We keep hearing the same thing from microbiology and teaching labs: they want a floor-standing, top-loading steam autoclave of about 50 litres that can do everything. That means media in litre bottles, glassware, wrapped instruments and bagged waste, at 121 and 134 °C. Wrapped loads have to come out dry, and bottles have to cool without boiling over. Their waste pail is 320 mm across and 350 mm high and must go in upright. Allow for 12 kg of load. Media and saline will get spilt inside, and they wipe it out with 70% ethanol.

It goes in a bay 700 mm wide and 1000 mm deep, back to the wall, under a shelf 1600 mm off the floor, and the lid has to open there. Short users load it too, so keep the loading edge at 900 mm or lower. Two people must be able to roll it in, so 170 kg at most, empty. The lid should work with one hand, 60 N at most. Power is an ordinary 230 V, 16 A socket. Water comes at up to 5 bar, and the supply and drain hoses end in G1/2 male threads. Nobody may be able to open it under pressure or with the load above 80 °C, power cut or not. It has to pass the European pressure equipment and laboratory safety rules.

We'd build 300 a year and need a works cost near €6,000. We have our own machining, sheet metal and welding, plus regular suppliers for castings, forgings, plastics, rubber, springs, coatings and electronics. Please come back with a full design, and tell me plainly where it's tight.

# The design

**What the steam asks for**

Saturated steam at 134 °C stands at about 2.0 bar gauge. Cooling bottles under air pressure needs some margin, so I work at 2.4 bar and set the safety valves at 2.7 bar. Drying needs vacuum, so the vessel must also stand 1 bar from outside.

The lid seals at a radius of about 201 mm. At 2.4 bar the steam lifts it with 0.24 × π × 201² = 30 kN. That force shapes the lid, lock and rim.

**A chamber sized by the pail**

The basket and its clearances take 33 mm off the bore. A 350 mm bore would leave 317 mm, too little for the 320 mm pail. A 400 mm bore leaves 367 mm between the ribs, 364 mm between the lifting eyes. Above the floor plate the chamber is 448 mm high, or 56 L. Under the fan guard, 405 mm stays clear.

The shell is 3 mm 316L, because saline attacks 304 sooner. Hoop stress is 0.24 × 200 / 3 = 16 MPa. A 1 mm wall would hold the pressure too, but would buckle at roughly 1.4 bar from outside, leaving little for an out-of-round shell.

The bottom is a shallow dish, 87.5 mm deep inside. A hemisphere would be 200 mm deep and, with the same fall to the drain valve, lift the loading edge from 800 to 912 mm, over the limit.

**Where the steam is made, and where it goes**

A heater in the chamber's own sump is the cheapest source of steam, but its water would wet the load again during drying. I use a separate generator, a 114.3 mm tube with a 2.8 kW heater. Raised enough to drain through the cabinet's back, it reaches 339 mm above the floor with its safety valve. At that height under the vessel it would push the loading edge to about 925 mm, so it stands behind, and the bay's depth pays for it.

Vacuum pulses draw air out through the bottom drain. A water-ring pump accepts wet steam, and a condenser ahead of it takes most of the heat. The price is tap water used in every vacuum stage.

For liquids, water runs through 3.5 turns of pipe round the shell, a fan stirs under the lid, and filtered compressed air keeps the bottles from boiling. A 400 W heating band dries the wall.

Heater, band, pump and 24 V supply add up to 2800 + 400 + 250 + 150 = 3600 W, or 15.7 A.

**Holding 30 kN without turning the lid**

Hand bolts are cheap but slow, and hard to interlock. A bayonet would have to turn the lid, gasket and all. Instead, six 8 mm segments slide 12 mm outward into a groove in the rim. One cam ring drives them all through 14°.

The segments bear under the groove's lip over 6 mm of radius, at about 4 MPa. Bronze guides with heads stop them tipping.

The lid plate is 16 mm thick. Bending stress at its centre is 1.24 × 0.24 × 208² / 16² = 50 MPa, and up to twice that beside the shaft hole before the welded boss is counted. At 10 mm these become about 130 and 260 MPa, beyond what 316L should carry. At the safety valves' 2.7 bar, forces and stresses are an eighth higher, and the final strength calculation must use that.

The silicone gasket is clamped over sleeves 2.5 mm high, which squeeze its 3 mm land by 17%. Its lip meets the rim's cone with about 0.8 mm of interference, and pressure pushes it tighter.

The actuator's screw is self-locking, so a power cut leaves the lid locked. A pressure switch cuts the actuator's feed above 0.05 bar, and the steam valve is fed through the actuator's locked end switch. Both are wired and need no software.

**Lifting 37 kg with one hand**

A lid that swings sideways would leave the 700 mm bay, so it hinges at the back. The hinge sits 192 mm forward of the rear wall, and at 90° the lid stays within the cabinet's depth.

I estimate the lid at 37 kg, acting about 300 mm from the hinge: 109 N m. A counterweight, even on a 400 mm arm that used up the bay's depth, would need 28 kg plus its arms and pass the mass limit.

Two torsion springs do the work. With 9 mm wire, a 58 mm mean coil and 11.5 turns, wound 110° (1.92 rad), each gives 206,000 × 9⁴ × 1.92 / (64 × 58 × 11.5) = 61 N m. The wire sees 1.13 × 32 × 61,000 / (π × 9³) = 960 MPa, 1.13 being the factor for the coil's curve, which calls for a high-tensile grade. At 90° they are still wound by 20° and hold the lid open.

**What 300 a year allows**

- **Cabinet:** laser-cut, bent sheet, mostly 304 of 1.2 and 1.5 mm, with a 3 mm base and a painted mild-steel fascia. One thickness per piece and open corners keep bending simple.
- **Rim and lid plate:** turned on a large lathe. Screw holes in the lid are blind, so they open no leak path.
- **Dish:** spun, which asks for a generous knuckle.
- **Lid cover and screen housing:** vacuum-formed ABS, trimmed on a five-axis mill. Injection tools this size would not pay back at 300 a year and a €6,000 works cost. Forming asks for draft and round corners, and bosses must be glued in.
- **Gasket and bellows:** moulded rubber.
- **Bought:** pumps, valves, heater, sensors, actuator, lid switch, screen and castors.

**Building it from the floor up**

1. Weld the brace and castor pads to the base, then fit the castors.
2. Weld the vessel with its coil, bolt it down, and wrap it with heating band and felt.
3. Fit pumps, generator, valves and pipes while the sides are open.
4. Add side panels, rear fittings, electrical plate, rear box, deck, front panel and fascia.
5. Put in the floor plate and basket. Fit gasket and fan to the lid plate, set it on the rim, and build the lock and hinge bridge on top. Fit springs and hinge pin with the lid raised, when the springs are nearly slack.
6. Add the actuator, cover, bellows and service panel.

**Against the brief**

- **121 and 134 °C:** pressure suits both, as 134 °C needs 2.0 of the 2.4 bar. A watery 12 kg load alone takes the heater 12 × 4.19 × 114 / 2.8 = 2,050 s, so heating times and cycles are to be tested.
- **50 L:** met, 56 L.
- **Pail 320 × 350 mm:** met, with 364 × 405 mm clear.
- **12 kg load:** met. With the basket it puts about 140 N on a floor plate meant for 200 N. Spread evenly, that gives 1.24 × 140 / (π × 2²) = 14 MPa. Holes and a load near the middle could make it 80 MPa, and hot 316L yields near 150 MPa.
- **Dry loads, bottles that don't boil over:** to be tested.
- **Bagged waste:** open. Vacuum pulses carry air and condensate to the drain before the waste is sterile. That exhaust needs a filter or heat treatment, and the buyer must say which germs it has to stop.
- **Ethanol and spills:** ethanol is met for the chamber and basket by 316L, silicone and PTFE. Saline would attack a 304 basket sooner, so the basket is 316L too, which costs a little more. Hot salt can pit even 316L, so spills must be rinsed off both.
- **Bay 700 × 1000 mm:** met, 622 × 875 mm over screw heads and lid switch. With the machine centred, about 39 mm is left beside the switch, enough for a finger.
- **Shelf at 1600 mm:** met; the lid swings up to about 1420 mm.
- **Loading edge 900 mm:** met, 800 mm.
- **170 kg:** met, 147 kg as drawn.
- **Lid force 60 N:** to be tested. I estimate 50 N in the last of the closing, mostly gasket drag.
- **230 V, 16 A:** met at 230 V, open at 253 V. Everything together would take 15.7 A at 230 V and pass 16 A above about 236 V, so the controller must never run heater and vacuum pump at once. Heater, band and 24 V supply would then take (3200 × 1.1² + 150) / 253 = 15.9 A at 253 V, but a heater 5% over its rating passes 16 A. So the controller must hold back the band too, leaving (2800 × 1.05 × 1.1² + 150) / 253 = 14.7 A. Its program is still to come.
- **Water:** the G1/2 ports fit the hoses and the valves are tight to 6 bar. Three ports take water, so a single supply hose needs a splitter. The feed pump and condenser are still to be tested at 5 bar.
- **No opening under pressure or above 80 °C:** missed. A wired switch blocks opening above 0.05 bar, but at that pressure the steam still lifts the lid with about 630 N. The last of the pressure and the temperature rely on the controller alone. The cam ring must open a vent early enough for the last of the pressure to escape before the segments let go, and a temperature switch with its own probe in the load must cut the actuator's feed above 80 °C. The vent needs extra cam travel, still to be worked out, and a longer actuator, since the lock already takes 37 of its 40 mm. The switch still needs a place, as the electrical rail has no gap wider than 10 mm, and its probe needs a way through the lid and past the hinge. Both are then to be tested, failure cases included.
- **European rules:** missed while the lid can open under pressure or on a hot load, or drop on one spring. With that cured, to be tested, starting with a water pressure test.
- **€6,000:** not costed. Bent panels, formed covers and bought plant serve it, but every part must be priced before release.

The tight spots are these. The springs slightly outweigh the shut lid, so it tends to rise once unlocked. If one spring breaks, the lid weighs about 80 N at its front edge when shut, and about 95 N a little way up. A slow fall on one spring is missed: the hinge needs a damper, and its size and its share of the 60 N have to be worked out. Castors rated 60 kg each would be enough while all four share the load. A doorstep or uneven floor that leaves two diagonal castors carrying puts about 74 kg on each even when the machine is empty, and (147 + 12) / 2 = 80 kg with the load in. So the castors have metal bodies and are rated 100 kg. Taller ones would raise the loading edge, so the wheels stay at 56 mm, and the machine needs a ramp and a level place.

You won't find the vent, temperature switch, damper, exhaust treatment or water splitter in the model that follows. It can't be released until they are in.

design.py (build123d, millimetres) builds the pieces and their assembly, and ends with product, the parts list, where each made piece names the folder of its shop programs. Its other words: bodies: what moves as one, the first standing still; joins: how the copies of a body hold; joints: a tree, each at 0 in the pose drawn; after: joints that move first; holds_by: the pair that keeps a setting, or hand, or load; loose: taken away before the rest moves; stops: copies that meet at the end of a range; loops: pins that close a linkage; followers: pushed along until they touch; rolls: how it runs on the floor; springs: their two ends; cables: drawn only; order: each copy with the way it comes from, and how far; show: about six seconds of the product at work; comes_out: pulls right out; along: threaded on before the wire is fixed; slings: cloth or cord fast to two bodies; carries: the load of its use; yearly: how many are made in a year; spec: the ratings, loads, sizes and flows of such a product; harnesses: wires and cables with their ends, holds and runs, cut to length. Part 1 of 3:

FILE: design.py
from math import asin, atan2, cos, degrees, hypot, pi, radians, sin, sqrt, tan

from build123d import *


# Cabinet: the rear wall lies at y = 0, the bowed front toward +y
HALF, SIDE, SKIRT, DECK, DECK_EDGE = 305, 716, 65, 790, 42
PANEL_T, DECK_T, BASE_T, LIP = 1.2, 1.5, 3, 22
PANEL_TOP, BASE_Z = DECK - DECK_EDGE, SKIRT + PANEL_T
FLOOR = BASE_Z + BASE_T
FRONT, BOW_R, STRIP_Y, DOOR_Y, FASCIA_Z = 785, 770, 745, 750, 603
BOX_HALF, BOX_DEPTH, BOX_TOP = 210, 85, 746
SERVICE_W, SERVICE_H, SERVICE_Z = 390, 540, 422
SERVICE_SCREWS = [(a * (SERVICE_W / 2 - 11), b * (SERVICE_H / 2 - 11)) for a in (-1, 1) for b in (-1, 1)]
SIDE_SLOTS, SIDE_SLOT_PITCH, SIDE_SLOT_Z = 20, 29.5, 657
FLANGE_X, FLANGE_Y, DECK_SCREW_Y = HALF - 14, (140, 360, 580), (60, 670)  # screws to base and deck
BOX_SCREW_Y, BOX_SCREW_Z, PLATE_SCREW_Z = 12, (130, 260), (450, 670)
DOOR_TOP, DOOR_SCREW_Y, DOOR_SCREW_Z = FASCIA_Z + 45, STRIP_Y - 13, (85, 630)  # reached from below, and over the top with the fascia off
FASCIA_SCREW_Y, FASCIA_SCREW_Z = SIDE - 10, (FASCIA_Z + 20, BOX_TOP - 20)
CLEAR, PILOT = 4.5, 3.2  # holes for 4.2 tapping screws
CASTORS = [(x, y) for y in (78, 635) for x in (-250, 250)]
WHEEL_D, TRAIL, PEDAL_AT = 56, 16, (34, 33.5)
PAD_D, PAD_T = 60, 5
BRACE_Y, BRACE_W, BRACE_WALL, BRACE_R, BRACE_END = 275, 25, 3, 4, HALF - 28  # square tube under the vessel's rear leg

# Lid switch: depths are taken from the rocker's pivot
ROCKER_AT, ROCKER_SWING = (HALF, 690, DECK - DECK_EDGE / 2), 12
STEM_W, STEM_DEPTH, PLUNGER_D, PLUNGER_LEN, PLUNGER_DEPTH = 5, 10.5, 3, 6, 11.5  # the plunger's sizes run to the centre of its nose
SWITCH_SPRING_D, SWITCH_SPRING_WIRE, SWITCH_SPRING_FREE, SWITCH_SPRING_LEN, SWITCH_SPRING_RATE = 2.8, 0.35, 9, 7.5, 1.3
BLADE_W, BLADE_T, BLADE_KNEE, BLADE_HALF, BLADE_FLANK, BLADE_WING = 4, 0.5, 2.4, 6, 42, 30  # a vee that flattens past a knee on each side
PLUNGER_TOP = PLUNGER_LEN - PLUNGER_DEPTH

# Rear strips
STRIP_X = 258
DISC_Z, DISC_D, DISC_PCD, GAUGE_Z, RESET_Z, BARB_Z = 698, 90, 78, 595, (489, 410), 215
PUMP_WATER_Z, DRAIN_Z, FEED_Z, WATER_IN_Z, CAP_Z = 159, 104, 298, 208, 116
SOCKETS = [(705, 16, 14), (664, 15, 8), (623, 15, 12)]  # height and mouth of RJ45, USB-A and USB-B
GLAND_Z, UNIT_SCREWS, SHANK, NEEDLE_ZERO = 349, 28, 34, 155
G14, G38, G12, G1 = (13.16, 1.337), (16.66, 1.337), (20.96, 1.814), (33.25, 2.309)  # ISO 228 pipe threads

# Vessel
AXIS_Y, BORE_R, WALL = 490, 200, 3
SHELL_R = BORE_R + WALL
RIM_TOP, RIM_H, RIM_R, MOUTH_R, GROOVE_R = DECK + 10, 55, 232, 212, 222
RIM_Z, SHELL_Z = RIM_TOP - RIM_H, 305
LEDGE_H, GROOVE_H = 15.5, (34, 43)
CROWN_R, KNUCKLE_R, DISH_SKIRT = 400, 40, 10  # torispherical end
DISH_H = CROWN_R - sqrt((CROWN_R - KNUCKLE_R) ** 2 - (BORE_R - KNUCKLE_R) ** 2) + DISH_SKIRT
DISH_Z = SHELL_Z - DISH_H
NOZZLE_Z, BOSS_H = 722, 22
BOSS_ANGLES, STEAM_ANGLE, AIR_ANGLE, GAUGE_ANGLE = (-90, -75, -105, -45), -60, -120, -135
LEG_ANGLES, LEG_BOLT_R = (0, 90, 180, 270), 178
COIL_Z, COIL_PITCH, COIL_TURNS, COIL_R = 550, 30, 3.5, SHELL_R + 5.05
JACKET_Z, JACKET_H, BLANKET_Z, BLANKET_H, BLANKET_R, BLANKET_T = 370, 150, 360, 340, 213.1, 20
SHELF_Z, SHELF_T = DECK - 14, 10
LEDGE_WIRE, GRID_Z, GRID_T = 6, 313, 2
BASKET_R, BASKET_H, RIBS, RIB_D, HOOP_D, TOP_HOOP_D = 185, 220, 48, 3, 5, 8
SET_DOWN = 0.07  # crossing wires sink into each other at a weld
BASKET_Z = GRID_Z + GRID_T + HOOP_D + RIB_D / 2 - SET_DOWN
HOOP_R, TOP_HOOP_R = (BASKET_R + (RIB_D + d) / 2 - SET_DOWN for d in (HOOP_D, TOP_HOOP_D))
FLOOR_HOOP_R = (45, 150)
RIB_PATH = [(38, 0, 0), (BASKET_R, 0, 0), (BASKET_R, 0, BASKET_H + 2)]
EYE_D, EYE_PATH = 4, [(0, -12, -4), (0, -12, 36), (0, 12, 36), (0, 12, -4)]
EYE_X = sqrt((TOP_HOOP_R - (TOP_HOOP_D + EYE_D) / 2 + SET_DOWN) ** 2 - 12**2)

# Lid and lock
GASKET_T, LID_R, LID_T, RING_SCREW_R, RING_SCREWS, RING_T = 3, 208, 16, 187, 12, 4
LIMITER_D, LIMITER_H = 7, 2.5  # sleeves that set the gasket's squeeze
GASKET_WEB, LAND_R = 2.3, 191  # the ring squeezes only the land outside the screws
LID_Z = RIM_Z + LEDGE_H + GASKET_T
LID_TOP = LID_Z + LID_T
SEGMENT_ANGLES, SEGMENT_R, SEGMENT_T, THROW = range(30, 360, 60), 220, 8, 12
GUIDE_U, GUIDE_V, GUIDE_H, CAM_GUIDE_H, GUIDE_HEAD, PIN_R = 184, 55, 13, 18, 4.5, 160
CAM_IN, CAM_OUT, CAM_T, CAM_TURN, DRIVE_R, DRIVE_ANGLE = 128, 176, 5, 14, 152, -60
CAM_Z = LID_TOP + SEGMENT_T
POST_PITCH, TRAY_Z, BRIDGE_T, BRIDGE_HALF = 140, DECK + 21, 4, 124
BRIDGE_Z = TRAY_Z + PANEL_T
PIVOT, ACTUATOR_Z = (-72, AXIS_Y - 199), BRIDGE_Z + 24
SEAL_HOUSING_H, MOTOR_PCD, FAN_Z = 24, 50, LID_Z - 8
GUARD_R, GUARD_H, GUARD_PCD, PROBE_R = 75, 32, 136, 98
SPACER_D, SPACER_WALL = 8, 1.5

# Hinge
HINGE_Y, HINGE_Z, OPEN, PIN_D, LUG_X, LUG_T = 192, DECK + 38, 90, 14, 126.7, 10
EAR, TAIL, LUG_FRONT = 18, 32, 37
STOP_AT = (EAR + 6.5, -27)
SPRING_WIRE, SPRING_R, SPRING_PITCH, SPRING_X, SPRING_LEGS = 9, 29, 9.4, 5, (76, 70)  # coils sized for this lid's weight
SPRING_WIND, ROD_D, ARBOR_D, ARBOR_WALL, ARBOR_HALF, PIN_PLAY = 110, 12, 47, 16, 117.5, 0.03  # the springs are wound up by degrees when the lid is shut
ROD_AT, RIM_EDGE = (58, 34), (AXIS_Y - RIM_R + 2 - HINGE_Y, HINGE_Z - RIM_TOP)  # where the springs' legs bear, above and below the pin
LEG_DIP, LEG_RISE = (degrees(asin((SPRING_R + (SPRING_WIRE + d) / 2) / hypot(y, z)) - atan2(z, y)) for (y, z), d in ((ROD_AT, ROD_D), (RIM_EDGE, 0)))
SPRING_TURNS = 11.5 + (LEG_DIP + LEG_RISE) / 360
LID_CABLE_AT, LID_SENSOR_AT, SENSOR_Z = (-162, HINGE_Y + 48), (105, HINGE_Y + 66), TRAY_Z - 0.7

# Covers
COVER_Y, COVER_Z, COVER_HALF, COVER_LEN, COVER_BOW, COVER_WALL = 170, DECK + 12, 299, 602, 750, 2.85
BOND, HOUSING_BOND = 0.15, 0.2  # glue lines and room for the formed wall's scatter
COVER_DRAFT, REAR_LEAN, SPINE_H, SPINE_HALF, SPINE_FALL = 4, 8, 124, 188, 3
COVER_ROWS = [(-20, 66, 38), (290, 66, 38), (610, 30, 15)]  # along the cover: the shoulder's height and radius
NOSE_R, NOSE_OUT, NOSE_Y = 198, 13, 484
VENT_X, VENT_Y, VENT_PITCH, VENTS, VENT = 228, 165, 15, 10, (38, 5)
NOTCH_HALF, NOTCH_H = 144, 70
HATCH_Y, HATCH = 250, (200, 120, 20)  # cable opening under the housing
BEAM_HALF, BEAM_H, BEAM_T, BEAM_END, BRIDGE_FRONT = 25, 16, 2, COVER_HALF - 8, POST_PITCH / 2 + 20  # channels that carry the cover
BLOCK_Y, BLOCK_Z, BLOCK_W, BLOCK_H, INSERT_D = (350, AXIS_Y + BRIDGE_FRONT + BEAM_HALF), BRIDGE_Z + BEAM_T, 24, 12, 5
BLOCK_X = COVER_HALF - COVER_WALL - (BLOCK_Z + BLOCK_H / 2 - COVER_Z) * tan(radians(COVER_DRAFT)) - BLOCK_W / 2
HOUSING_Y, HOUSING_HALF, HOUSING_LEN, HOUSING_H, SCREEN_SLOPE, HOUSING_LEAN, HOUSING_WALL = 112, 175, 290, 116, 36, 12, 2.9
SCREEN_CUT, SCREEN_UP, USB_UP = (160, 96, 3), 116, 42
BELLOWS_HALF, PLEATS, PLEAT_DEPTH, BELLOWS_WALL, BELLOWS_T, BELLOWS_R = 152, 13, 7, 1, 2, (84, 126)
BELLOWS_TURN, BELLOWS_EAR_X, BELLOWS_EAR_R, EAR_BOSS = 90 + REAR_LEAN, 162, (68, 106), (14, 8)
BELLOWS_Y = COVER_Y - (COVER_Z - DECK) * tan(radians(REAR_LEAN))

# Plant and pipes
PIPE_D, PIPE_WALL, PIPE_BEND, SOCKET_DEPTH, LINK = 10, 1.5, 20, 10, 45
PORT_Y = SHANK - SOCKET_DEPTH
BOILER_X, BOILER_Y, BOILER_Z, BOILER_D, BOILER_LEN, BOILER_END = 135, 85, 205, 114.3, 235, 10
BOILER_IN = BOILER_D / 2 - WALL
RISER_Y, BLOWDOWN_Y, FEED_Y, TRANSMITTER_Y, RELIEF_Y, SADDLE_Y, SADDLE_BOLTS = 120, 140, 160, 215, 270, (98, 285), 140
HEATER_DZ, LEVEL_DZ = -20, 28
VALVE_Y, VALVE_Z, DRAIN_VALVE_Y, DRAIN_X, FEED_VALVE_X = 185, 400, 338, -200, 197
PUMP_AT, COMPRESSOR_AT, CONDENSER_AT = (-105, 250), (10, 160), (-230, 218)
PUMP_LEN, COMPRESSOR_LEN, CONDENSER_LEN = 240, 140, 140
CONDENSER_Y = CONDENSER_AT[1] - CONDENSER_LEN / 2 + SOCKET_DEPTH
TEE_X, TEE_Y, RING_PORT, BLOW_OFF_AT = -175, 65, (-148, 170, 200), (230, 300)

# Electrical plate
PLATE_Y, PLATE_Z, RAIL_Z, RAIL_LEN, UNIT_H = -8, (430, 725), 485, 380, 80
RAIL_X = {"Breaker": [165], "Terminal block": [115], "Relay": [65, 27, -11], "Power supply": [-75], "Network module": [-160]}
BOARD_AT, BOARD, BOARD_HOLES, STANDOFF_H = (0, 640), (180, 100, 1.6), (170, 90), 10
BOARD_Y = PLATE_Y + DECK_T - STANDOFF_H
BOARD_SCREWS = [(BOARD_AT[0] + a * BOARD_HOLES[0] / 2, BOARD_AT[1] + b * BOARD_HOLES[1] / 2) for a in (-1, 1) for b in (-1, 1)]
RAIL_SCREWS, PLATE_GROMMETS, PLATE_EARTH = (-125, 85), [(-140, 665), (140, 665), (140, 615)], (35, 442)
EARTH_AT = [(190, 60), (65, 50), (-50, 50), (0, 42)]  # studs for the cord, the heater, the vacuum pump and the plate
GROMMET_D, MOUNT_H, LUG_GAP = 28, 6, 1  # the earth core's ring lug fills the gap
PINOUT = {  # lid, plant, sensors, rail
    "J2": "TX0 GND FAN RAM_A LOCKED LOAD RX0 +24V +24V RAM_B +24V GND".split(),
    "J3": "STEAM AIR WATER DRAIN DRAIN FEED FEED COMPRESSOR LOCKED".split() + ["+24V"] * 7,  # the steam valve is fed through the lock's end switch
    "J4": "PRESSURE CHAMBER LEVEL SHUT OPEN CLOSE BOILER - RAM_OUT +24V GND GND +24V +24V GND +24V - RAM_A".split(),  # the lock is fed through the pressure switch
    "J5": "TX1 GND - HEAT JACKET VACUUM RX1 +24V - +24V +24V +24V".split(),
}

UP, DOWN = (Align.CENTER, Align.CENTER, Align.MIN), (Align.CENTER, Align.CENTER, Align.MAX)
CUT = Mode.SUBTRACT


def polar(r, angle, z=0):
    """A point about the chamber's axis."""
    return (r * cos(radians(angle)), AXIS_Y + r * sin(radians(angle)), z)


def about(z, angle=0):
    """A place on the chamber's axis."""
    return Pos(0, AXIS_Y, z) * Rot(0, 0, angle)


def rear(x, z, y=0):
    """A place whose z axis points out of the back."""
    return Pos(x, y, z) * Rot(90, 0, 0)


def facing(at, way):
    return Plane(at, z_dir=way).location


def circle_of(d, count, start=0):
    return [(d / 2 * cos(radians(start + 360 * k / count)), d / 2 * sin(radians(start + 360 * k / count))) for k in range(count)]


def downpipe(angle):
    x, y, _ = polar(2 * BOILER_X, angle)
    return [polar(BORE_R, angle, NOZZLE_Z), (x, y, NOZZLE_Z), (x, y, VALVE_Z), (x, VALVE_Y + 15, VALVE_Z)]


# Feed: port, pump, valve, generator. Steam: riser, valve, chamber. Air: compressor, filter, valve, chamber.
# Exhaust: drain valve, condenser, ring pump, tee, outfall. Coil water: port, valve, coil, tee.
# Pump water: port, condenser, a valve that opens with the drain valve, the pump's ring.
PIPES = {
    "Steam pipe": downpipe(STEAM_ANGLE),
    "Air pipe": downpipe(AIR_ANGLE),
    "Gauge pipe": [polar(BORE_R, GAUGE_ANGLE, NOZZLE_Z), polar(STRIP_X * sqrt(2), GAUGE_ANGLE, NOZZLE_Z), (-STRIP_X, 150, GAUGE_Z), (-STRIP_X, PORT_Y, GAUGE_Z)],
    "Drain pipe": [(0, AXIS_Y, DISH_Z), (0, AXIS_Y, PUMP_WATER_Z), (DRAIN_X, 420, PUMP_WATER_Z), (DRAIN_X, DRAIN_VALVE_Y + 15, PUMP_WATER_Z)],
    "Riser pipe": [(BOILER_X, RISER_Y, BOILER_Z + BOILER_IN), (BOILER_X, RISER_Y, VALVE_Z), (BOILER_X, VALVE_Y - 15, VALVE_Z)],
    "Feed pipe": [(BOILER_X, FEED_Y, BOILER_Z + BOILER_IN), (BOILER_X, FEED_Y, FEED_Z), (FEED_VALVE_X - 15, FEED_Y, FEED_Z)],
    "Delivery pipe": [(FEED_VALVE_X + 15, FEED_Y, FEED_Z), (STRIP_X, FEED_Y, FEED_Z), (STRIP_X, PORT_Y + LINK + 50, FEED_Z)],
    "Blowoff pipe": [(BOILER_X, RELIEF_Y, BOILER_Z + BOILER_D / 2 + BOSS_H + 45), (BOILER_X, RELIEF_Y, 372), (*BLOW_OFF_AT, 372), (*BLOW_OFF_AT, SKIRT - 10)],
    "Blowdown pipe": [(BOILER_X, BLOWDOWN_Y, BOILER_Z - BOILER_IN), (BOILER_X, BLOWDOWN_Y, CAP_Z), (STRIP_X, BLOWDOWN_Y, CAP_Z), (STRIP_X, PORT_Y, CAP_Z)],
    "Suction pipe": [(DRAIN_X, CONDENSER_Y, PUMP_WATER_Z), (DRAIN_X, 95, PUMP_WATER_Z), (PUMP_AT[0], 95, PUMP_WATER_Z), (PUMP_AT[0], 140, PUMP_WATER_Z)],
    "Ring water pipe": [(-STRIP_X, DRAIN_VALVE_Y + 15, PUMP_WATER_Z), (-STRIP_X, 395, PUMP_WATER_Z), (RING_PORT[0], 395, RING_PORT[2]), RING_PORT],
    "Discharge pipe": [(PUMP_AT[0], 140, DRAIN_Z), (PUMP_AT[0], TEE_Y, DRAIN_Z), (TEE_X + 15, TEE_Y, DRAIN_Z)],
    "Outfall pipe": [(TEE_X - 15, TEE_Y, DRAIN_Z), (-STRIP_X, TEE_Y, DRAIN_Z), (-STRIP_X, PORT_Y, DRAIN_Z)],
    "Compressor pipe": [(-BOILER_X, 95, VALVE_Z), (-BOILER_X, 55, VALVE_Z), (COMPRESSOR_AT[0], 55, FLOOR + 100), (COMPRESSOR_AT[0], 100, FLOOR + 100)],
    "Relief pipe": [polar(SHELL_R + BOSS_H + 45, BOSS_ANGLES[0], NOZZLE_Z), (0, 160, NOZZLE_Z), (-215, 100, NOZZLE_Z), (-STRIP_X, 90, BARB_Z), (-STRIP_X, PORT_Y, BARB_Z)],
    "Water inlet pipe": [(STRIP_X, PORT_Y, WATER_IN_Z), (STRIP_X, VALVE_Y - 15, WATER_IN_Z)],
    "Condenser pipe": [(-STRIP_X, PORT_Y, PUMP_WATER_Z), (-STRIP_X, CONDENSER_Y, PUMP_WATER_Z)],
    "Link pipe": [(0, 0, 0), (0, LINK, 0)],
}
COIL_TOP = COIL_Z + COIL_PITCH * COIL_TURNS
COIL_IN = [(STRIP_X, VALVE_Y + 15 - AXIS_Y, WATER_IN_Z), (STRIP_X, -230, WATER_IN_Z), (COIL_R, -230, COIL_Z), (COIL_R, 0, COIL_Z)]
COIL_OUT = [(-COIL_R, 0, COIL_TOP), (-COIL_R, -150, COIL_TOP), *((TEE_X, TEE_Y + y - AXIS_Y, z) for y, z in ((55, 210), (55, DRAIN_Z), (15, DRAIN_Z)))]
GUIDES = [tuple(Vector(GUIDE_U, v).rotate(Axis.Z, a))[:2] for a in SEGMENT_ANGLES for v in (-GUIDE_V, GUIDE_V)]
CAM_GUIDES = circle_of(2 * CAM_IN - 10.4, 3, 90)
POSTS = [(a * POST_PITCH / 2, b * POST_PITCH / 2) for a in (-1, 1) for b in (-1, 1)]
DRIVE = polar(DRIVE_R, DRIVE_ANGLE)[:2]
REACH, AIM = hypot(DRIVE[0] - PIVOT[0], DRIVE[1] - PIVOT[1]), degrees(atan2(DRIVE[1] - PIVOT[1], DRIVE[0] - PIVOT[0]))
UNIT_BOLTS = [(x, y + s * (length / 2 + 12)) for (x, y), length in ((PUMP_AT, PUMP_LEN), (COMPRESSOR_AT, COMPRESSOR_LEN), (CONDENSER_AT, CONDENSER_LEN)) for s in (-1, 1)]
UNIT_BOLTS += [(BOILER_X + s * SADDLE_BOLTS / 2, y + 20) for y in SADDLE_Y for s in (-1, 1)]
SCREEN_PLANE = Plane(Pos(0, HOUSING_LEN, 0) * Rot(-SCREEN_SLOPE, 0, 0) * Pos(0, -SCREEN_UP, 0))
USB_PLANE = Plane(Rot(90 - HOUSING_LEAN, 0, 0) * Pos(0, USB_UP, 0))


def rounded(points, closed=False):
    """A wire through (corner, radius) pairs."""
    runs = []
    for k, (b, r) in enumerate(points):
        if not r:
            runs.append([b])
            continue
        u, v = (points[k - 1][0] - b).normalized(), (points[(k + 1) % len(points)][0] - b).normalized()
        half = radians(u.get_angle(v)) / 2
        runs.append([b + u * r / tan(half), b + (u + v).normalized() * r * (1 / sin(half) - 1), b + v * r / tan(half)])
    edges = []
    for run, after in zip(runs, runs[1:] + runs[:closed]):
        edges += [Edge.make_three_point_arc(*run)] if len(run) > 1 else []
        edges.append(Edge.make_line(run[-1], after[0]))
    return Wire(edges)


def outline(points):
    """A face inside corners (x, y) or (x, y, radius)."""
    face = Face(rounded([(Vector(p[:2]), sum(p[2:])) for p in points], True))
    return face if face.normal_at().Z > 0 else outline(points[::-1])


def mirrored(half):
    return half + [(-p[0], *p[1:]) for p in half[::-1]]


def folded(points, t, r=None):
    """The section of a bent sheet; points run anticlockwise along its outside."""
    spots = [Vector(p[:2]) for p in points]
    normals = [(b - a).normalized().rotate(Axis.Z, 90) for a, b in zip(spots, spots[1:])]
    outer, inner = [], []
    for k, (p, m, n) in enumerate(zip(points, normals[:1] + normals, normals + normals[-1:])):
        q = spots[k] + (m + n) * t / (1 + m.dot(n))
        bend = (sum(p[2:]) or (r or t) + t) if 0 < k < len(points) - 1 else 0
        outer.append((*p[:2], bend))
        inner.append((q.X, q.Y, max(bend - t, 0)))
    return outline(outer + inner[::-1])


def channel(half, high, t, r=None):
    return folded([(-half, high), (-half, 0), (half, 0), (half, high)], t, r)


def bowed(half, y, back):
    """The section of a rolled front panel with two returns."""
    rise = half * tan(asin((half - 12) / BOW_R))
    return folded([(half, back), (half, y), (0, y + rise, BOW_R), (-half, y), (-half, back)], PANEL_T)


def turned(points):
    with BuildPart() as p:
        with BuildSketch(Plane.XZ):
            add(outline(points))
        revolve()
    return p.part


def bore(places, d, depth):
    """Holes in the part being built, reaching depth to both sides of each place."""
    with Locations(*places):
        Cylinder(d / 2, 2 * depth, mode=CUT)


def route(points, r):
    return rounded([(Vector(p), r * (0 < k < len(points) - 1)) for k, p in enumerate(points)])


def winding(r, z, pitch, turns):
    """A coil that runs out square to its axis, as two tangent arcs to each quarter turn."""
    whole, arcs = 360 * turns, []
    marks = [(Vector(r, 0, z + pitch * a / 360).rotate(Axis.Z, a), Vector(0, 2 * pi * r, pitch * (0 < a < whole)).normalized().rotate(Axis.Z, a))
             for a in (0, 20, *range(90, int(whole) - 45, 90), whole - 20, whole)]
    for (a, u), (b, v) in zip(marks, marks[1:]):
        along, bow = (b - a).dot(u + v), 2 - 2 * u.dot(v)
        lead = (sqrt(along**2 + bow * (b - a).length ** 2) - along) / bow
        arcs.append(Edge.make_tangent_arc(a, u, (a + b + (u - v) * lead) / 2))
        arcs.append(Edge.make_tangent_arc(arcs[-1] @ 1, arcs[-1] % 1, b))
    return arcs


def swept(path, d, wall=0):
    """Wire, or tube with that wall, along a path."""
    section = Face(Wire.make_circle(d / 2), [Wire.make_circle(d / 2 - wall)] if wall else [])
    ends = [Plane(path @ k, z_dir=path % k) * section for k in (0, 1)]
    if not wall:
        return Solid.sweep(ends[0], path)
    return Solid(Shell(ends + [face for wire in ends[0].wires() for face in Shell.sweep(wire, path).faces()]))


# ---- Cabinet


def make_base():
    back, front = LIP + 2, SIDE - 6
    with BuildPart() as p:
        extrude(Plane.XZ.offset(-back - 8) * channel(HALF - 3, 24, BASE_T, 4), back - front + 16)
        extrude(Plane.YZ * Pos((back + front) / 2, 0) * channel((front - back) / 2, 24, BASE_T, 4), HALF - 10, both=True)
        bore(CASTORS, 10.5, BASE_T)
        bore([(s * (FLANGE_X - 4), y) for s in (-1, 1) for y in FLANGE_Y], 6.4, BASE_T)
        bore(UNIT_BOLTS, 6.6, BASE_T)
        bore([BLOW_OFF_AT], PIPE_D + 2, BASE_T)
        bore(EARTH_AT, 5, BASE_T)
        bore([polar(LEG_BOLT_R, a) for a in LEG_ANGLES], 9, BASE_T)
    return p.part


def make_base_brace():
    with BuildPart() as p:
        with BuildSketch(Plane.YZ):
            RectangleRounded(BRACE_W, BRACE_W, BRACE_R)
            offset(amount=-BRACE_WALL, mode=CUT)
        extrude(amount=BRACE_END, both=True)
    return p.part


def make_castor_pad():
    return make_ring(10.5, PAD_D, PAD_T)


def side_panel():
    """The right-hand shell with its rear and front strips."""
    edge = 2 * PANEL_T
    with BuildPart() as p:
        plan = [(BOX_HALF, LIP), (BOX_HALF, 0), (HALF, 0), (HALF, SIDE), (BOX_HALF, STRIP_Y), (BOX_HALF, STRIP_Y - LIP)]
        extrude(Plane.XY.offset(SKIRT + edge) * folded(plan, PANEL_T), PANEL_TOP - SKIRT - 2 * edge)
        extrude(Plane.XZ.offset(-3) * folded([(HALF - 26, SKIRT), (HALF, SKIRT), (HALF, PANEL_TOP), (HALF - LIP, PANEL_TOP)], PANEL_T), 6 - SIDE)
        with BuildSketch(Plane.YZ.offset(HALF)):
            with Locations((SIDE / 2, SIDE_SLOT_Z)), GridLocations(SIDE_SLOT_PITCH, 0, SIDE_SLOTS, 1):
                SlotOverall(108, 8, rotation=90)
        extrude(amount=-PANEL_T, mode=CUT)
        bore([(FLANGE_X - 4, y, SKIRT) for y in FLANGE_Y], 5.5, 2)
        bore([(FLANGE_X, y, PANEL_TOP) for y in DECK_SCREW_Y], CLEAR, 2)
        pilots = [(BOX_HALF, BOX_SCREW_Y, z) for z in BOX_SCREW_Z + PLATE_SCREW_Z] + [(BOX_HALF, DOOR_SCREW_Y, z) for z in DOOR_SCREW_Z]
        bore([facing(at, (1, 0, 0)) for at in pilots + [(HALF, FASCIA_SCREW_Y, z) for z in FASCIA_SCREW_Z]], PILOT, 2)
    return p.part


def make_right_panel():
    with BuildPart() as p:
        add(side_panel())
        for z, d in (FEED_Z, 20.5), (WATER_IN_Z, 20.5), (CAP_Z, 16.5), (GLAND_Z, 16.5):
            bore([rear(STRIP_X, z)], d, 2)
        for z, w, h in SOCKETS:
            with Locations(rear(STRIP_X, z)):
                Box(w + 3, h + 3, 4, mode=CUT)
            bore([rear(STRIP_X + s * UNIT_SCREWS / 2, z) for s in (-1, 1)], 3.4, 2)
    return p.part


def make_left_panel():
    with BuildPart() as p:
        add(side_panel().mirror(Plane.YZ))
        for z, d in (DISC_Z, 60), (GAUGE_Z, 48.4), (BARB_Z, 16.5), (PUMP_WATER_Z, 20.5), (DRAIN_Z, 20.5), *((z, 10) for z in RESET_Z):
            bore([rear(-STRIP_X, z)], d, 2)
        bore([rear(-STRIP_X + s * UNIT_SCREWS / 2, z) for z in RESET_Z for s in (-1, 1)], 3.4, 2)
        bore([rear(x - STRIP_X, DISC_Z + z) for x, z in circle_of(DISC_PCD, 3, 90)], 2.2, 2)
    return p.part


def make_rear_box():
    half, middle, edge = (BOX_TOP - SKIRT) / 2, (BOX_TOP + SKIRT) / 2 - SERVICE_Z, 2 * PANEL_T
    with BuildPart() as p:
        extrude(Plane.XY.offset(middle) * channel(BOX_HALF, BOX_DEPTH + LIP, PANEL_T), half - edge, both=True)
        extrude(Plane.YZ * Pos(0, middle) * Rot(0, 0, -90) * channel(half, BOX_DEPTH + LIP, PANEL_T), BOX_HALF - 3, both=True)
        with BuildSketch(Plane.XZ):
            RectangleRounded(SERVICE_W - 40, SERVICE_H - 40, 8)
        extrude(amount=-PANEL_T, mode=CUT)
        bore([rear(x, z) for x, z in SERVICE_SCREWS], 6.4, 2)
        bore([facing((0, BOX_DEPTH + BOX_SCREW_Y, z - SERVICE_Z), (1, 0, 0)) for z in BOX_SCREW_Z + PLATE_SCREW_Z], CLEAR, HALF)
    return p.part


def make_service_panel():
    with BuildPart() as p:
        with BuildSketch():
            RectangleRounded(SERVICE_W, SERVICE_H, 3)
            with GridLocations(0, 324, 1, 2), GridLocations(80, 14.5, 4, 9):
                SlotOverall(60, 6, mode=CUT)
        extrude(amount=DECK_T)
        bore(SERVICE_SCREWS, 5.5, 2)
    return p.part


def make_front_panel():
    with BuildPart() as p:
        extrude(bowed(BOX_HALF, DOOR_Y, STRIP_Y - LIP), DOOR_TOP - SKIRT)
        bore([facing((0, DOOR_SCREW_Y, z - SKIRT), (1, 0, 0)) for z in DOOR_SCREW_Z], CLEAR, HALF)
    return p.part


def make_fascia():
    with BuildPart() as p:
        extrude(bowed(HALF + PANEL_T, SIDE + 5, SIDE - 18), BOX_TOP - FASCIA_Z)
        bore([facing((0, FASCIA_SCREW_Y, z - FASCIA_Z), (1, 0, 0)) for z in FASCIA_SCREW_Z], CLEAR, HALF + 2)
    return p.part


def make_deck():
    flat, side = HALF - 2 * DECK_T, SIDE + 4
    with BuildPart() as p:
        with BuildSketch():
            with Locations((0, FRONT - BOW_R)):
                Circle(BOW_R)
            add(outline(mirrored([(flat, 10), (flat, FRONT + 1)])), mode=Mode.INTERSECT)
        extrude(amount=-DECK_T)
        extrude(Plane.XZ.offset(-3.5) * folded(mirrored([(HALF - LIP, -DECK_EDGE), (HALF, -DECK_EDGE), (HALF, 0)]), DECK_T), 3.5 - side)
        extrude(Plane.YZ * folded([(20, 0), (0, 0), (0, -DECK_EDGE)], DECK_T), flat, both=True)
        bore([(0, AXIS_Y)], 2 * RIM_R + 2, 2)
        with Locations((0, HINGE_Y + LUG_FRONT / 2 - 10)), GridLocations(2 * LUG_X + LUG_T, 0, 2, 1):
            Box(LUG_T + 16, LUG_FRONT + 36, 4, mode=CUT)  # clears the lugs and their welds
        bore([(s * BELLOWS_EAR_X, BELLOWS_Y - BELLOWS_EAR_R[0]) for s in (-1, 1)], PILOT, 2)
        bore([(s * FLANGE_X, y, -DECK_EDGE) for s in (-1, 1) for y in DECK_SCREW_Y], PILOT, 2)
        bore([LID_CABLE_AT], GROMMET_D, 2)
        bore([LID_SENSOR_AT], 12, 2)
        with Locations(Vector(ROCKER_AT) - (0, 0, DECK)):
            Box(4, 13, 23, mode=CUT)
    return p.part


def make_deck_front():
    half = degrees(asin(HALF / BOW_R))
    with BuildPart() as p:
        with BuildSketch(Plane.XZ.rotated((0, 0, 90 - half))), Locations((BOW_R, 0)):
            Rectangle(DECK_T, DECK_EDGE - DECK_T, align=(Align.MAX, Align.MIN))
        revolve(revolution_arc=2 * half)
    return p.part


def make_blanking_disc():
    with BuildPart() as p:
        Cylinder(DISC_D / 2, 4, align=UP)
        bore(circle_of(DISC_PCD, 3, 90), 3.2, 4)
    return p.part


# ---- Bulkhead fittings: the hexagon stands on z = 0, the pipe enters from below
PORT_NOSE = [(13.5, 10), (13.5, 25), (12.5, 26)]
BARB_NOSE = [(5, 6), (5, 19), (4.2, 19), (4.2, 22), (5, 22), (4, 30)]  # crests for hose of 8 mm bore
NIPPLE_NOSE = [(7, 6), (7, 9), (G38[0] / 2, 9), (G38[0] / 2, 18), (G38[0] / 2 - 1, 19)]


def bulkhead(thread, flats, nose, inside):
    r, passage = thread / 2, inside[-1][0]
    shank = [(passage, -PORT_Y), (PIPE_D / 2, -PORT_Y), (PIPE_D / 2, -SHANK), (r - 1, -SHANK), (r, 1 - SHANK), (r, -3), (r - 1.1, -3), (r - 1.1, 0)]
    with BuildPart() as p:
        add(turned(shank + [(flats, 0), (flats, nose[0][1])] + nose + inside))
        with BuildSketch():
            RegularPolygon(flats / 2, 6, major_radius=False)
        extrude(amount=SHANK, both=True, mode=Mode.INTERSECT)
    return p.part


def make_port():  # G1/2 inside thread
    return bulkhead(20, 30, PORT_NOSE, [(G12[0] / 2, 26), (G12[0] / 2, 13), (9.55, 13), (9.55, 8), (4, 8)])


def make_hose_barb():
    return bulkhead(16, 19, BARB_NOSE, [(3, BARB_NOSE[-1][1])])


def make_drain_nipple():  # G3/8 outside thread
    return bulkhead(16, 22, NIPPLE_NOSE, [(4, NIPPLE_NOSE[-1][1])])


def make_drain_cap():
    return turned([(G38[0] / 2, 0), (12.5, 0), (12.5, 16), (11.5, 17), (0, 17), (0, 13), (7.65, 13), (7.65, 10), (G38[0] / 2, 10)])


def make_cap_seal():
    return stack((15.38, -5, 0))


# ---- Vessel
RIM_BORE = [(BORE_R, 0), (BORE_R, 3), (BORE_R + 2.7, LEDGE_H), (MOUTH_R, LEDGE_H), (MOUTH_R, RIM_H - 3), (MOUTH_R + 3, RIM_H)]
RIM_OUTSIDE = [(SHELL_R + 3, 0), (RIM_R, 22), (RIM_R, RIM_H - 2), (RIM_R - 2, RIM_H)]
RIM_GROOVE = [(MOUTH_R - 1, GROOVE_H[0]), (GROOVE_R, GROOVE_H[0]), (GROOVE_R, GROOVE_H[1]),
              (MOUTH_R + 2, GROOVE_H[1]), (MOUTH_R - 1, GROOVE_H[1] + 1.2)]  # the lead-in draws the lid onto its seat
NOZZLES = [(a, 18.2) for a in BOSS_ANGLES] + [(a, PIPE_D + 0.2) for a in (STEAM_ANGLE, AIR_ANGLE, GAUGE_ANGLE)]


def make_rim():
    return turned(RIM_OUTSIDE + RIM_BORE[::-1]) - turned(RIM_GROOVE)


def make_chamber_shell():
    with BuildPart() as p:
        Cylinder(SHELL_R, RIM_Z - SHELL_Z, align=UP)
        Hole(BORE_R)
        for angle, d in NOZZLES:
            bore([Rot(0, 0, angle) * facing((BORE_R, 0, NOZZLE_Z - SHELL_Z), (1, 0, 0))], d, 6)
    return p.part


def dish_line(out):
    """The dished end's meridian, out from its inside."""
    turn = degrees(asin((BORE_R - KNUCKLE_R) / (CROWN_R - KNUCKLE_R)))
    with BuildLine() as line:
        CenterArc((0, CROWN_R), CROWN_R + out, -90, turn)
        knuckle = CenterArc((BORE_R - KNUCKLE_R, DISH_H - DISH_SKIRT), KNUCKLE_R + out, turn - 90, 90 - turn)
        Line(knuckle @ 1, (BORE_R + out, DISH_H))
    return line.wire()


def make_chamber_bottom():
    inner, outer = dish_line(0), dish_line(WALL)
    with BuildPart() as p:
        with BuildSketch(Plane.XZ):
            make_face([*inner.edges(), *outer.edges(), *(Edge.make_line(inner @ k, outer @ k) for k in (0, 1))])
        revolve()
        bore([(0, 0)], PIPE_D + 0.2, 6)
    return p.part


def make_boss():  # G1/4 inside thread
    return turned([(5.9, -WALL), (9, -WALL), (9, 0), (11, 0), (11, BOSS_H), (G14[0] / 2, BOSS_H), (G14[0] / 2, 8), (5.9, 8)])


def make_leg():
    with BuildPart() as p:
        extrude(Plane.XZ * folded([(LEG_BOLT_R - 16, 0), (SHELL_R + 5, 0), (SHELL_R + 5, SHELL_Z + 45 - FLOOR)], 5, 7), 25, both=True)
        bore([(LEG_BOLT_R, 0)], 9, 5)
    return p.part


def make_hinge_shelf():
    with BuildPart() as p:
        extrude(outline(mirrored([(142, HINGE_Y - 26, 4), (142, AXIS_Y - 184)])), SHELF_T)
        bore([(0, AXIS_Y)], 2 * RIM_R + 0.1, SHELF_T)
        bore([LID_SENSOR_AT], 8, SHELF_T)
    return p.part


def make_hinge_lug():
    foot = SHELF_Z + SHELF_T - HINGE_Z
    with BuildPart() as p:
        extrude(outline([(-20, foot), (LUG_FRONT, foot), (LUG_FRONT, -14, 6), (14, 18, 14), (-20, 18, 16)]), LUG_T)
        bore([(0, 0)], PIN_D, LUG_T)
        bore([STOP_AT], 8, LUG_T)
    return p.part


def make_cooling_coil():
    path = Wire([*route(COIL_IN, PIPE_BEND).edges(), *winding(COIL_R, COIL_Z, COIL_PITCH, COIL_TURNS), *route(COIL_OUT, PIPE_BEND).edges()])
    return swept(path, PIPE_D, PIPE_WALL)


BLANKET_WINDOWS = [(-32, 33, COIL_Z, 20), (179, 33, COIL_TOP, 20), (-96, 12, JACKET_Z + 40, 24)]  # start, angle, middle, height


def make_insulation():  # glass-fibre needle felt
    with BuildPart() as p:
        Cylinder(BLANKET_R + BLANKET_T, BLANKET_H, align=UP)
        Hole(BLANKET_R)
        for start, angle, z, high in BLANKET_WINDOWS:
            with BuildSketch(Plane.XZ.rotated((0, 0, start))), Locations((BLANKET_R, z - BLANKET_Z)):
                Rectangle(3 * BLANKET_T, high)
            revolve(revolution_arc=angle, mode=CUT)
    return p.part


def make_pipe(name):
    return swept(route([Vector(p) - PIPES[name][0] for p in PIPES[name]], PIPE_BEND), PIPE_D, PIPE_WALL)


def make_floor_plate():
    with BuildPart() as p:
        Cylinder(BORE_R - 1.5, GRID_T, align=UP)
        bore([at for k in range(1, 5) for at in circle_of(84 * k, 6 * k)], 22, GRID_T)
    return p.part


def make_hoop(r, d):
    return Torus(r, d / 2)


def make_basket_rib():
    return swept(route(RIB_PATH, 8), RIB_D)


def make_basket_eye():
    return swept(route(EYE_PATH, 10), EYE_D)


# ---- Steam generator
BOILER_HOLES = [(RISER_Y, 1, PIPE_D + 0.1), (FEED_Y, 1, PIPE_D + 0.1), (BLOWDOWN_Y, -1, PIPE_D + 0.1), (RELIEF_Y, 1, 18.1), (TRANSMITTER_Y, 1, 18.1)]


def make_boiler_tube():
    with BuildPart() as p:
        with BuildSketch(Plane.XZ):
            Circle(BOILER_D / 2)
            Circle(BOILER_IN, mode=CUT)
        extrude(amount=-BOILER_LEN)
        for y, side, d in BOILER_HOLES:
            bore([(0, y - BOILER_Y, side * BOILER_IN)], d, 6)
    return p.part


def make_boiler_end():
    return stack((BOILER_D + 6, 0, BOILER_END))


def make_heater_flange():
    with BuildPart() as p:
        add(make_boiler_end())
        bore([(0, HEATER_DZ)], G1[0], BOILER_END)
        bore([(0, LEVEL_DZ)], G14[0], BOILER_END)
    return p.part


def make_saddle():
    with BuildPart() as p:
        extrude(Plane.YZ * folded([(0, 100), (0, 0), (32, 0)], BASE_T, 4), SADDLE_BOLTS / 2 + 10, both=True)
        bore([rear(0, BOILER_Z - FLOOR)], BOILER_D + 0.1, 4)
        bore([(s * SADDLE_BOLTS / 2, 20) for s in (-1, 1)], 6.6, BASE_T)
    return p.part


# ---- Lid and lock
LID_TAPS = [(GUIDES + CAM_GUIDES, LID_T, 6, 5, 9, 11), (circle_of(2 * RING_SCREW_R, RING_SCREWS) + circle_of(GUARD_PCD, 3, 15), 0, 4, 3.3, 8.5, 11)]  # places, face, thread, core, depths


def make_lid_plate():
    with BuildPart() as p:
        Cylinder(LID_R, LID_T, align=UP)
        chamfer(p.edges().filter_by(GeomType.CIRCLE), 1)
        bore([(0, 0)], 9, LID_T)
        bore([(-PROBE_R, 0)], G14[0], LID_T)
        for places, z, thread, core, tapped, drilled in LID_TAPS:
            bore([(*at, z) for at in places], thread, tapped)
            bore([(*at, z) for at in places], core, drilled)
    return p.part


GASKET = [(180, 0), (207, 0), (207, -GASKET_T), (198, -GASKET_T), (201.3, -13), (201.1, -14), (199.3, -16.5), (198.7, -16.5), (194.8, -GASKET_T),
          (LAND_R, -GASKET_T), (LAND_R, -GASKET_WEB), (180, -GASKET_WEB)]


def make_lid_gasket():  # a bevel leads the lip into the rim's cone; the flange bears on the ledge
    with BuildPart() as p:
        add(turned(GASKET))
        bore(circle_of(2 * RING_SCREW_R, RING_SCREWS), LIMITER_D + 0.4, GASKET_T)
    return p.part


def make_limiter():
    return make_ring(CLEAR, LIMITER_D, LIMITER_H)


def make_clamp_ring():
    with BuildPart() as p:
        Cylinder(RING_SCREW_R + 7, RING_T, align=DOWN)
        Hole(RING_SCREW_R - 7)
        bore(circle_of(2 * RING_SCREW_R, RING_SCREWS), CLEAR, RING_T)
    return p.part


def make_lock_segment():
    apex = THROW + 1
    with BuildPart() as p:
        with BuildSketch():
            add(outline([(u, s * (u - apex) * tan(radians(30))) for u, s in ((148, -1), (240, -1), (240, 1), (148, 1))]))
            Circle(SEGMENT_R, mode=Mode.INTERSECT)
            with Locations((GUIDE_U + THROW / 2, 0)), GridLocations(0, 2 * GUIDE_V, 1, 2):
                SlotOverall(THROW + 11, 10.4, mode=CUT)
        extrude(amount=SEGMENT_T)
        bore([(PIN_R, 0)], 8, SEGMENT_T)
    return p.part


def make_guide(high):
    return turned([(3.2, 0), (5, 0), (5, high - GUIDE_HEAD), (8, high - GUIDE_HEAD), (8, high), (3.2, high)])


def make_cam_ring():
    locked, free = Vector(PIN_R, 0), Vector(PIN_R - THROW, 0).rotate(Axis.Z, CAM_TURN)
    with BuildPart() as p:
        with BuildSketch():
            Circle(CAM_OUT)
            Circle(CAM_IN, mode=CUT)
            with PolarLocations(0, len(SEGMENT_ANGLES), SEGMENT_ANGLES[0]):
                SlotCenterPoint((locked + free) / 2, free, 8.3, mode=CUT)
        extrude(amount=CAM_T)
        bore([(DRIVE[0], DRIVE[1] - AXIS_Y)], 8, CAM_T)
    return p.part


DRIVE_POST_H, PIVOT_POST_H = ACTUATOR_Z - 5 - CAM_Z - CAM_T, ACTUATOR_Z - 5 - BRIDGE_Z - BRIDGE_T


def make_clevis_post(high):  # spigot, shoulder, journal and groove for a DIN 6799 clip
    return turned([(0, -4), (3.95, -4), (3.95, 0), (8, 0), (8, high), (3.95, high), (3.95, high + 10.3), (3, high + 10.3),
                   (3, high + 11.1), (3.95, high + 11.1), (3.95, high + 13), (0, high + 13)])


def make_lid_post():
    high = TRAY_Z - LID_TOP
    return turned([(3.4, 0), (10, 0), (10, high), (4, high), (4, high - 18), (3.4, high - 18)])


def make_fan_boss():
    with BuildPart() as p:
        Cylinder(30, SEAL_HOUSING_H, align=DOWN)
        CounterBoreHole(4.5, 9, 6)
        bore(circle_of(MOTOR_PCD, 3), 4, 10)
        bore(circle_of(MOTOR_PCD, 3), 3.3, 13)
    return p.part


def make_fan_wheel():
    with BuildPart() as p:
        with BuildSketch():
            Circle(26)
            with PolarLocations(0, 6), Locations((26, -8.2)):
                Rectangle(16, 11.6)
            Circle(3.1, mode=CUT)
            with Locations((4.6, 0)):
                Rectangle(4, 6)  # drives on the shaft's flat
        extrude(amount=-PANEL_T)
        for k in range(6):
            extrude(Rot(0, 0, 60 * k) * (Plane.YZ.offset(34) * folded([(0, -16), (0, 0), (-14, 0)], PANEL_T)), 26)
    return p.part


GUARD_WINDOWS = [(15 + 30 * k - 11, 22, GUARD_H - 12, 12) for k in range(12)]


def make_guard_band():
    with BuildPart() as p:
        Cylinder(GUARD_R, GUARD_H, align=UP)
        Hole(GUARD_R - PANEL_T)
        for start, angle, z, high in GUARD_WINDOWS:  # the fan's outlets
            with BuildSketch(Plane.XZ.rotated((0, 0, start))), Locations((GUARD_R, z)):
                Rectangle(6, high)
            revolve(revolution_arc=angle, mode=CUT)
    return p.part


def make_guard_face():
    with BuildPart() as p:
        with BuildSketch():
            Circle(GUARD_R)
            with PolarLocations(39, 12):
                SlotOverall(46, 4.5, mode=CUT)
        extrude(amount=-PANEL_T)
        bore(circle_of(GUARD_PCD, 3, 15), CLEAR, 2)
    return p.part


def make_guard_spacer():
    return make_ring(SPACER_D - 2 * SPACER_WALL, SPACER_D, GUARD_H)


def lid_openings():
    """Openings that the tray and the bridge share."""
    with BuildSketch() as s:
        Circle(33)
        with Locations(POSTS):
            Circle(4.5)
        with Locations((-PROBE_R, 0)):
            Circle(8)
        with PolarLocations(DRIVE_R, 1, DRIVE_ANGLE - CAM_TURN / 2):
            SlotOverall(62, 22, rotation=90)
    return s.sketch


def make_lid_tray():
    half, back, notch = COVER_HALF - 5, COVER_Y + 6 - AXIS_Y, HINGE_Y + 56 - AXIS_Y
    with BuildPart() as p:
        with BuildSketch() as plan:
            add(outline(mirrored([(205, notch, 6), (205, back, 3), (half, back, 16), (half, 300)])))
            with Locations((0, COVER_Y + COVER_LEN - COVER_BOW - AXIS_Y)):
                Circle(COVER_BOW - 5, mode=Mode.INTERSECT)
            fillet(plan.vertices().group_by(Axis.Y)[-1], 12)
            add(lid_openings(), mode=CUT)
        extrude(amount=PANEL_T)
        bore([(s * BLOCK_X, y - AXIS_Y) for s in (-1, 1) for y in BLOCK_Y], CLEAR, 2)
    return p.part


def make_hinge_bridge():
    y, z, front = HINGE_Y - AXIS_Y, HINGE_Z - BRIDGE_Z, BRIDGE_FRONT
    cheek = [(front, 9), (front, 34, 4), (y + 85, z + 48, 20), (y + 42, z + 48, 10), (y + 8, z + EAR, 10), (y - TAIL, z + EAR, 8),
             (y - TAIL, z - EAR, 3), (y + 36, z - EAR), (y + 46, 9)]
    with BuildPart() as p:
        extrude(Plane.XZ.offset(-front) * channel(BRIDGE_HALF, 20, BRIDGE_T, 5), front - y - 56)
        for x in -BRIDGE_HALF, BRIDGE_HALF - BRIDGE_T:
            extrude(Plane.YZ.offset(x) * outline(cheek), BRIDGE_T)
        extrude(lid_openings(), BRIDGE_T, mode=CUT)
        bore([(PIVOT[0], PIVOT[1] - AXIS_Y)], 8, BRIDGE_T)
        bore([facing((0, y, z), (1, 0, 0))], 18, HALF)
        bore([facing((0, y + ROD_AT[0], z + ROD_AT[1]), (1, 0, 0))], ROD_D + 0.1, HALF)
    return p.part


def beam(start):
    with BuildPart() as p:
        extrude(Plane.YZ.offset(start) * channel(BEAM_HALF, BEAM_H, BEAM_T), BEAM_END - start)
        bore([(s * BLOCK_X, 0) for s in (-1, 1)], CLEAR, BEAM_T)
    return p.part


def make_cross_beam():
    return beam(-BEAM_END)


def make_outrigger():
    return beam(BRIDGE_HALF)


def make_anchor_rod():
    return stack((ROD_D, -BRIDGE_HALF, BRIDGE_HALF))


def make_hinge_bush():
    return turned([(PIN_D / 2, -6), (8.7, -6), (9.02, -5.2), (9.02, 0), (12, 0), (12, 2), (PIN_D / 2, 2)])


CLIP_X, PIN_HALF = LUG_X + LUG_T + 0.5, 142


def make_hinge_pin():
    r = PIN_D / 2 - PIN_PLAY
    half = [(r, CLIP_X), (6, CLIP_X), (6, CLIP_X + 1.35), (r, CLIP_X + 1.35), (r, PIN_HALF - 1), (r - 1, PIN_HALF), (0, PIN_HALF)]
    return turned(half + [(r, -z) for r, z in half[::-1]])


def make_arbor():
    return stack((ARBOR_D, -ARBOR_HALF, ARBOR_HALF)) - stack((ARBOR_D - 2 * ARBOR_WALL, -ARBOR_HALF, ARBOR_HALF))

def make_torsion_spring(hand):
    coil = winding(SPRING_R, 0, hand * SPRING_PITCH, SPRING_TURNS)
    start, end = coil[0] @ 0, coil[-1] @ 1
    return swept(Wire([Edge.make_line(start - (0, SPRING_LEGS[0]), start), *coil, Edge.make_line(end, end + (coil[-1] % 1) * SPRING_LEGS[1])]), SPRING_WIRE)


# ---- Covers


def cover_body(inset, below):
    """The lid cover as a solid, inset from its outside and reaching below its edge."""
    lean, fall = tan(radians(COVER_DRAFT)), tan(radians(SPINE_FALL))
    roof = Plane((0, 0, SPINE_H - inset), z_dir=(0, fall, 1))
    with BuildPart() as body:
        sections = []
        for y, high, r in COVER_ROWS:
            top, spine = SPINE_H + 0.4 - y * fall, SPINE_HALF - 0.7 * inset
            half = [(COVER_HALF - inset + 30 * lean, -30), (COVER_HALF - inset - (high - inset) * lean, high - inset, r - inset),
                    (spine + 0.4 * (top - high - 8), high + 8 - inset, 20 + inset), (spine, top - inset, 20 - inset)]
            sections.append(Plane.XZ.offset(-y) * outline(mirrored(half)))
        loft(sections)
        front = [(0, -40), (COVER_BOW - inset + 40 * lean, -40), (COVER_BOW - inset - 36 * lean, 36 - 0.4 * inset, 30 - inset), (COVER_BOW - 162 - 1.1 * inset, 156 - 0.4 * inset), (0, 156)]
        ramp = Pos(0, COVER_LEN - COVER_BOW) * Solid.revolve(Plane.XZ * outline(front), 180, Axis.Z)
        add(ramp, mode=Mode.INTERSECT)
        fillet([e for e in body.edges() if ramp.shell().distance_to(e @ 0.5) < 0.01 and (e @ 0.5).Z > -29], 13 - inset)
        split(bisect_by=Plane((0, inset, 0), z_dir=(0, 1, -tan(radians(REAR_LEAN)))))
        fillet([e for e in body.faces().sort_by(Axis.Y)[0].edges() if (e @ 0.5).Z > -29], 17 - inset)
        with BuildPart() as nose:
            with Locations((0, COVER_LEN + NOSE_OUT - NOSE_R, -30)):
                Cone(NOSE_R - inset + 30 * lean, NOSE_R - inset - 130 * lean, 160, align=UP, rotation=(0, 0, -90))
            split(bisect_by=roof.offset(0.2), keep=Keep.BOTTOM)
            fillet(nose.faces().sort_by(Axis.Z)[-1].edges(), 13 - inset)
            split(bisect_by=Plane.XZ.offset(-NOSE_Y), keep=Keep.BOTTOM)
        split(bisect_by=roof, keep=Keep.BOTTOM)
        split(bisect_by=Plane.XY.offset(-below))
    return body.part


VENT_PLACES = [(s * VENT_X, VENT_Y + VENT_PITCH * k) for s in (-1, 1) for k in range(VENTS)]


def make_lid_cover():
    with BuildPart() as p:
        add(cover_body(0, 0))
        add(cover_body(COVER_WALL, 5), mode=CUT)
        with BuildSketch():
            with Locations(VENT_PLACES):
                RectangleRounded(*VENT, 2)
            with Locations((0, HATCH_Y)):
                RectangleRounded(*HATCH)
        extrude(amount=SPINE_H, mode=CUT)
        with BuildSketch(Plane.XZ):
            RectangleRounded(2 * NOTCH_HALF, 2 * NOTCH_H, 6)
        extrude(amount=20, both=True, mode=CUT)
        bore(COVER_PILOTS, PILOT, 5)
    return p.part


def housing_body(inset, below):
    run, lean = 1 / tan(radians(SCREEN_SLOPE)), tan(radians(HOUSING_LEAN))
    side = [(-20 * lean, -20), (HOUSING_LEN + 20 * run, -20), (HOUSING_LEN - HOUSING_H * run, HOUSING_H, 50), (84 * lean, 84, 38)]
    front = mirrored([(HOUSING_HALF + 4, -20), (HOUSING_HALF - 10, 50, 200), (HOUSING_HALF - 62, 140)])
    with BuildPart() as body:
        for plane, corners, mode in (Plane.YZ, side, Mode.ADD), (Plane.XZ, front, Mode.INTERSECT):
            with BuildSketch(plane):
                add(outline(corners))
                if inset:
                    offset(amount=-inset)
            extrude(amount=400, both=True, mode=mode)
        fillet([e for e in body.edges() if abs((e @ 0.5).X) > 50 and (e @ 0.5).Z > -15], 14 - inset)
        with BuildPart() as ledge:
            with Locations((0, 6, -20)):
                Wedge(226 - 2 * inset, 32 - inset, 28 - 2 * inset, 3, 3, 223 - 2 * inset, 25 - 2 * inset, rotation=(90, 0, 0), align=(Align.CENTER, Align.MIN, Align.CENTER))
            fillet([e for e in ledge.edges() if (e @ 0.5).Z > -15], 6 - inset)
        split(bisect_by=Plane.XY.offset(-below))
    return body.part


def make_screen_housing():
    with BuildPart() as p:
        add(housing_body(0, 0))
        add(housing_body(HOUSING_WALL, 5), mode=CUT)
        with BuildSketch(SCREEN_PLANE):
            RectangleRounded(*SCREEN_CUT)
        extrude(amount=5, both=True, mode=CUT)
        bore([USB_PLANE.location], 20.5, 5)
    return p.part


def make_cover_block():
    lean = BLOCK_H / 2 * tan(radians(COVER_DRAFT))
    with BuildPart() as p:
        extrude(Plane.XZ * outline([(-BLOCK_W / 2, 0), (BLOCK_W / 2 + lean, 0), (BLOCK_W / 2 - lean, BLOCK_H), (-BLOCK_W / 2, BLOCK_H)]), 20, both=True)
        bore([(0, 0)], INSERT_D, BLOCK_H)
    return p.part


def make_ear_boss():  # backs the cover where the bellows is screwed on
    return make_ring(PILOT, *EAR_BOSS)
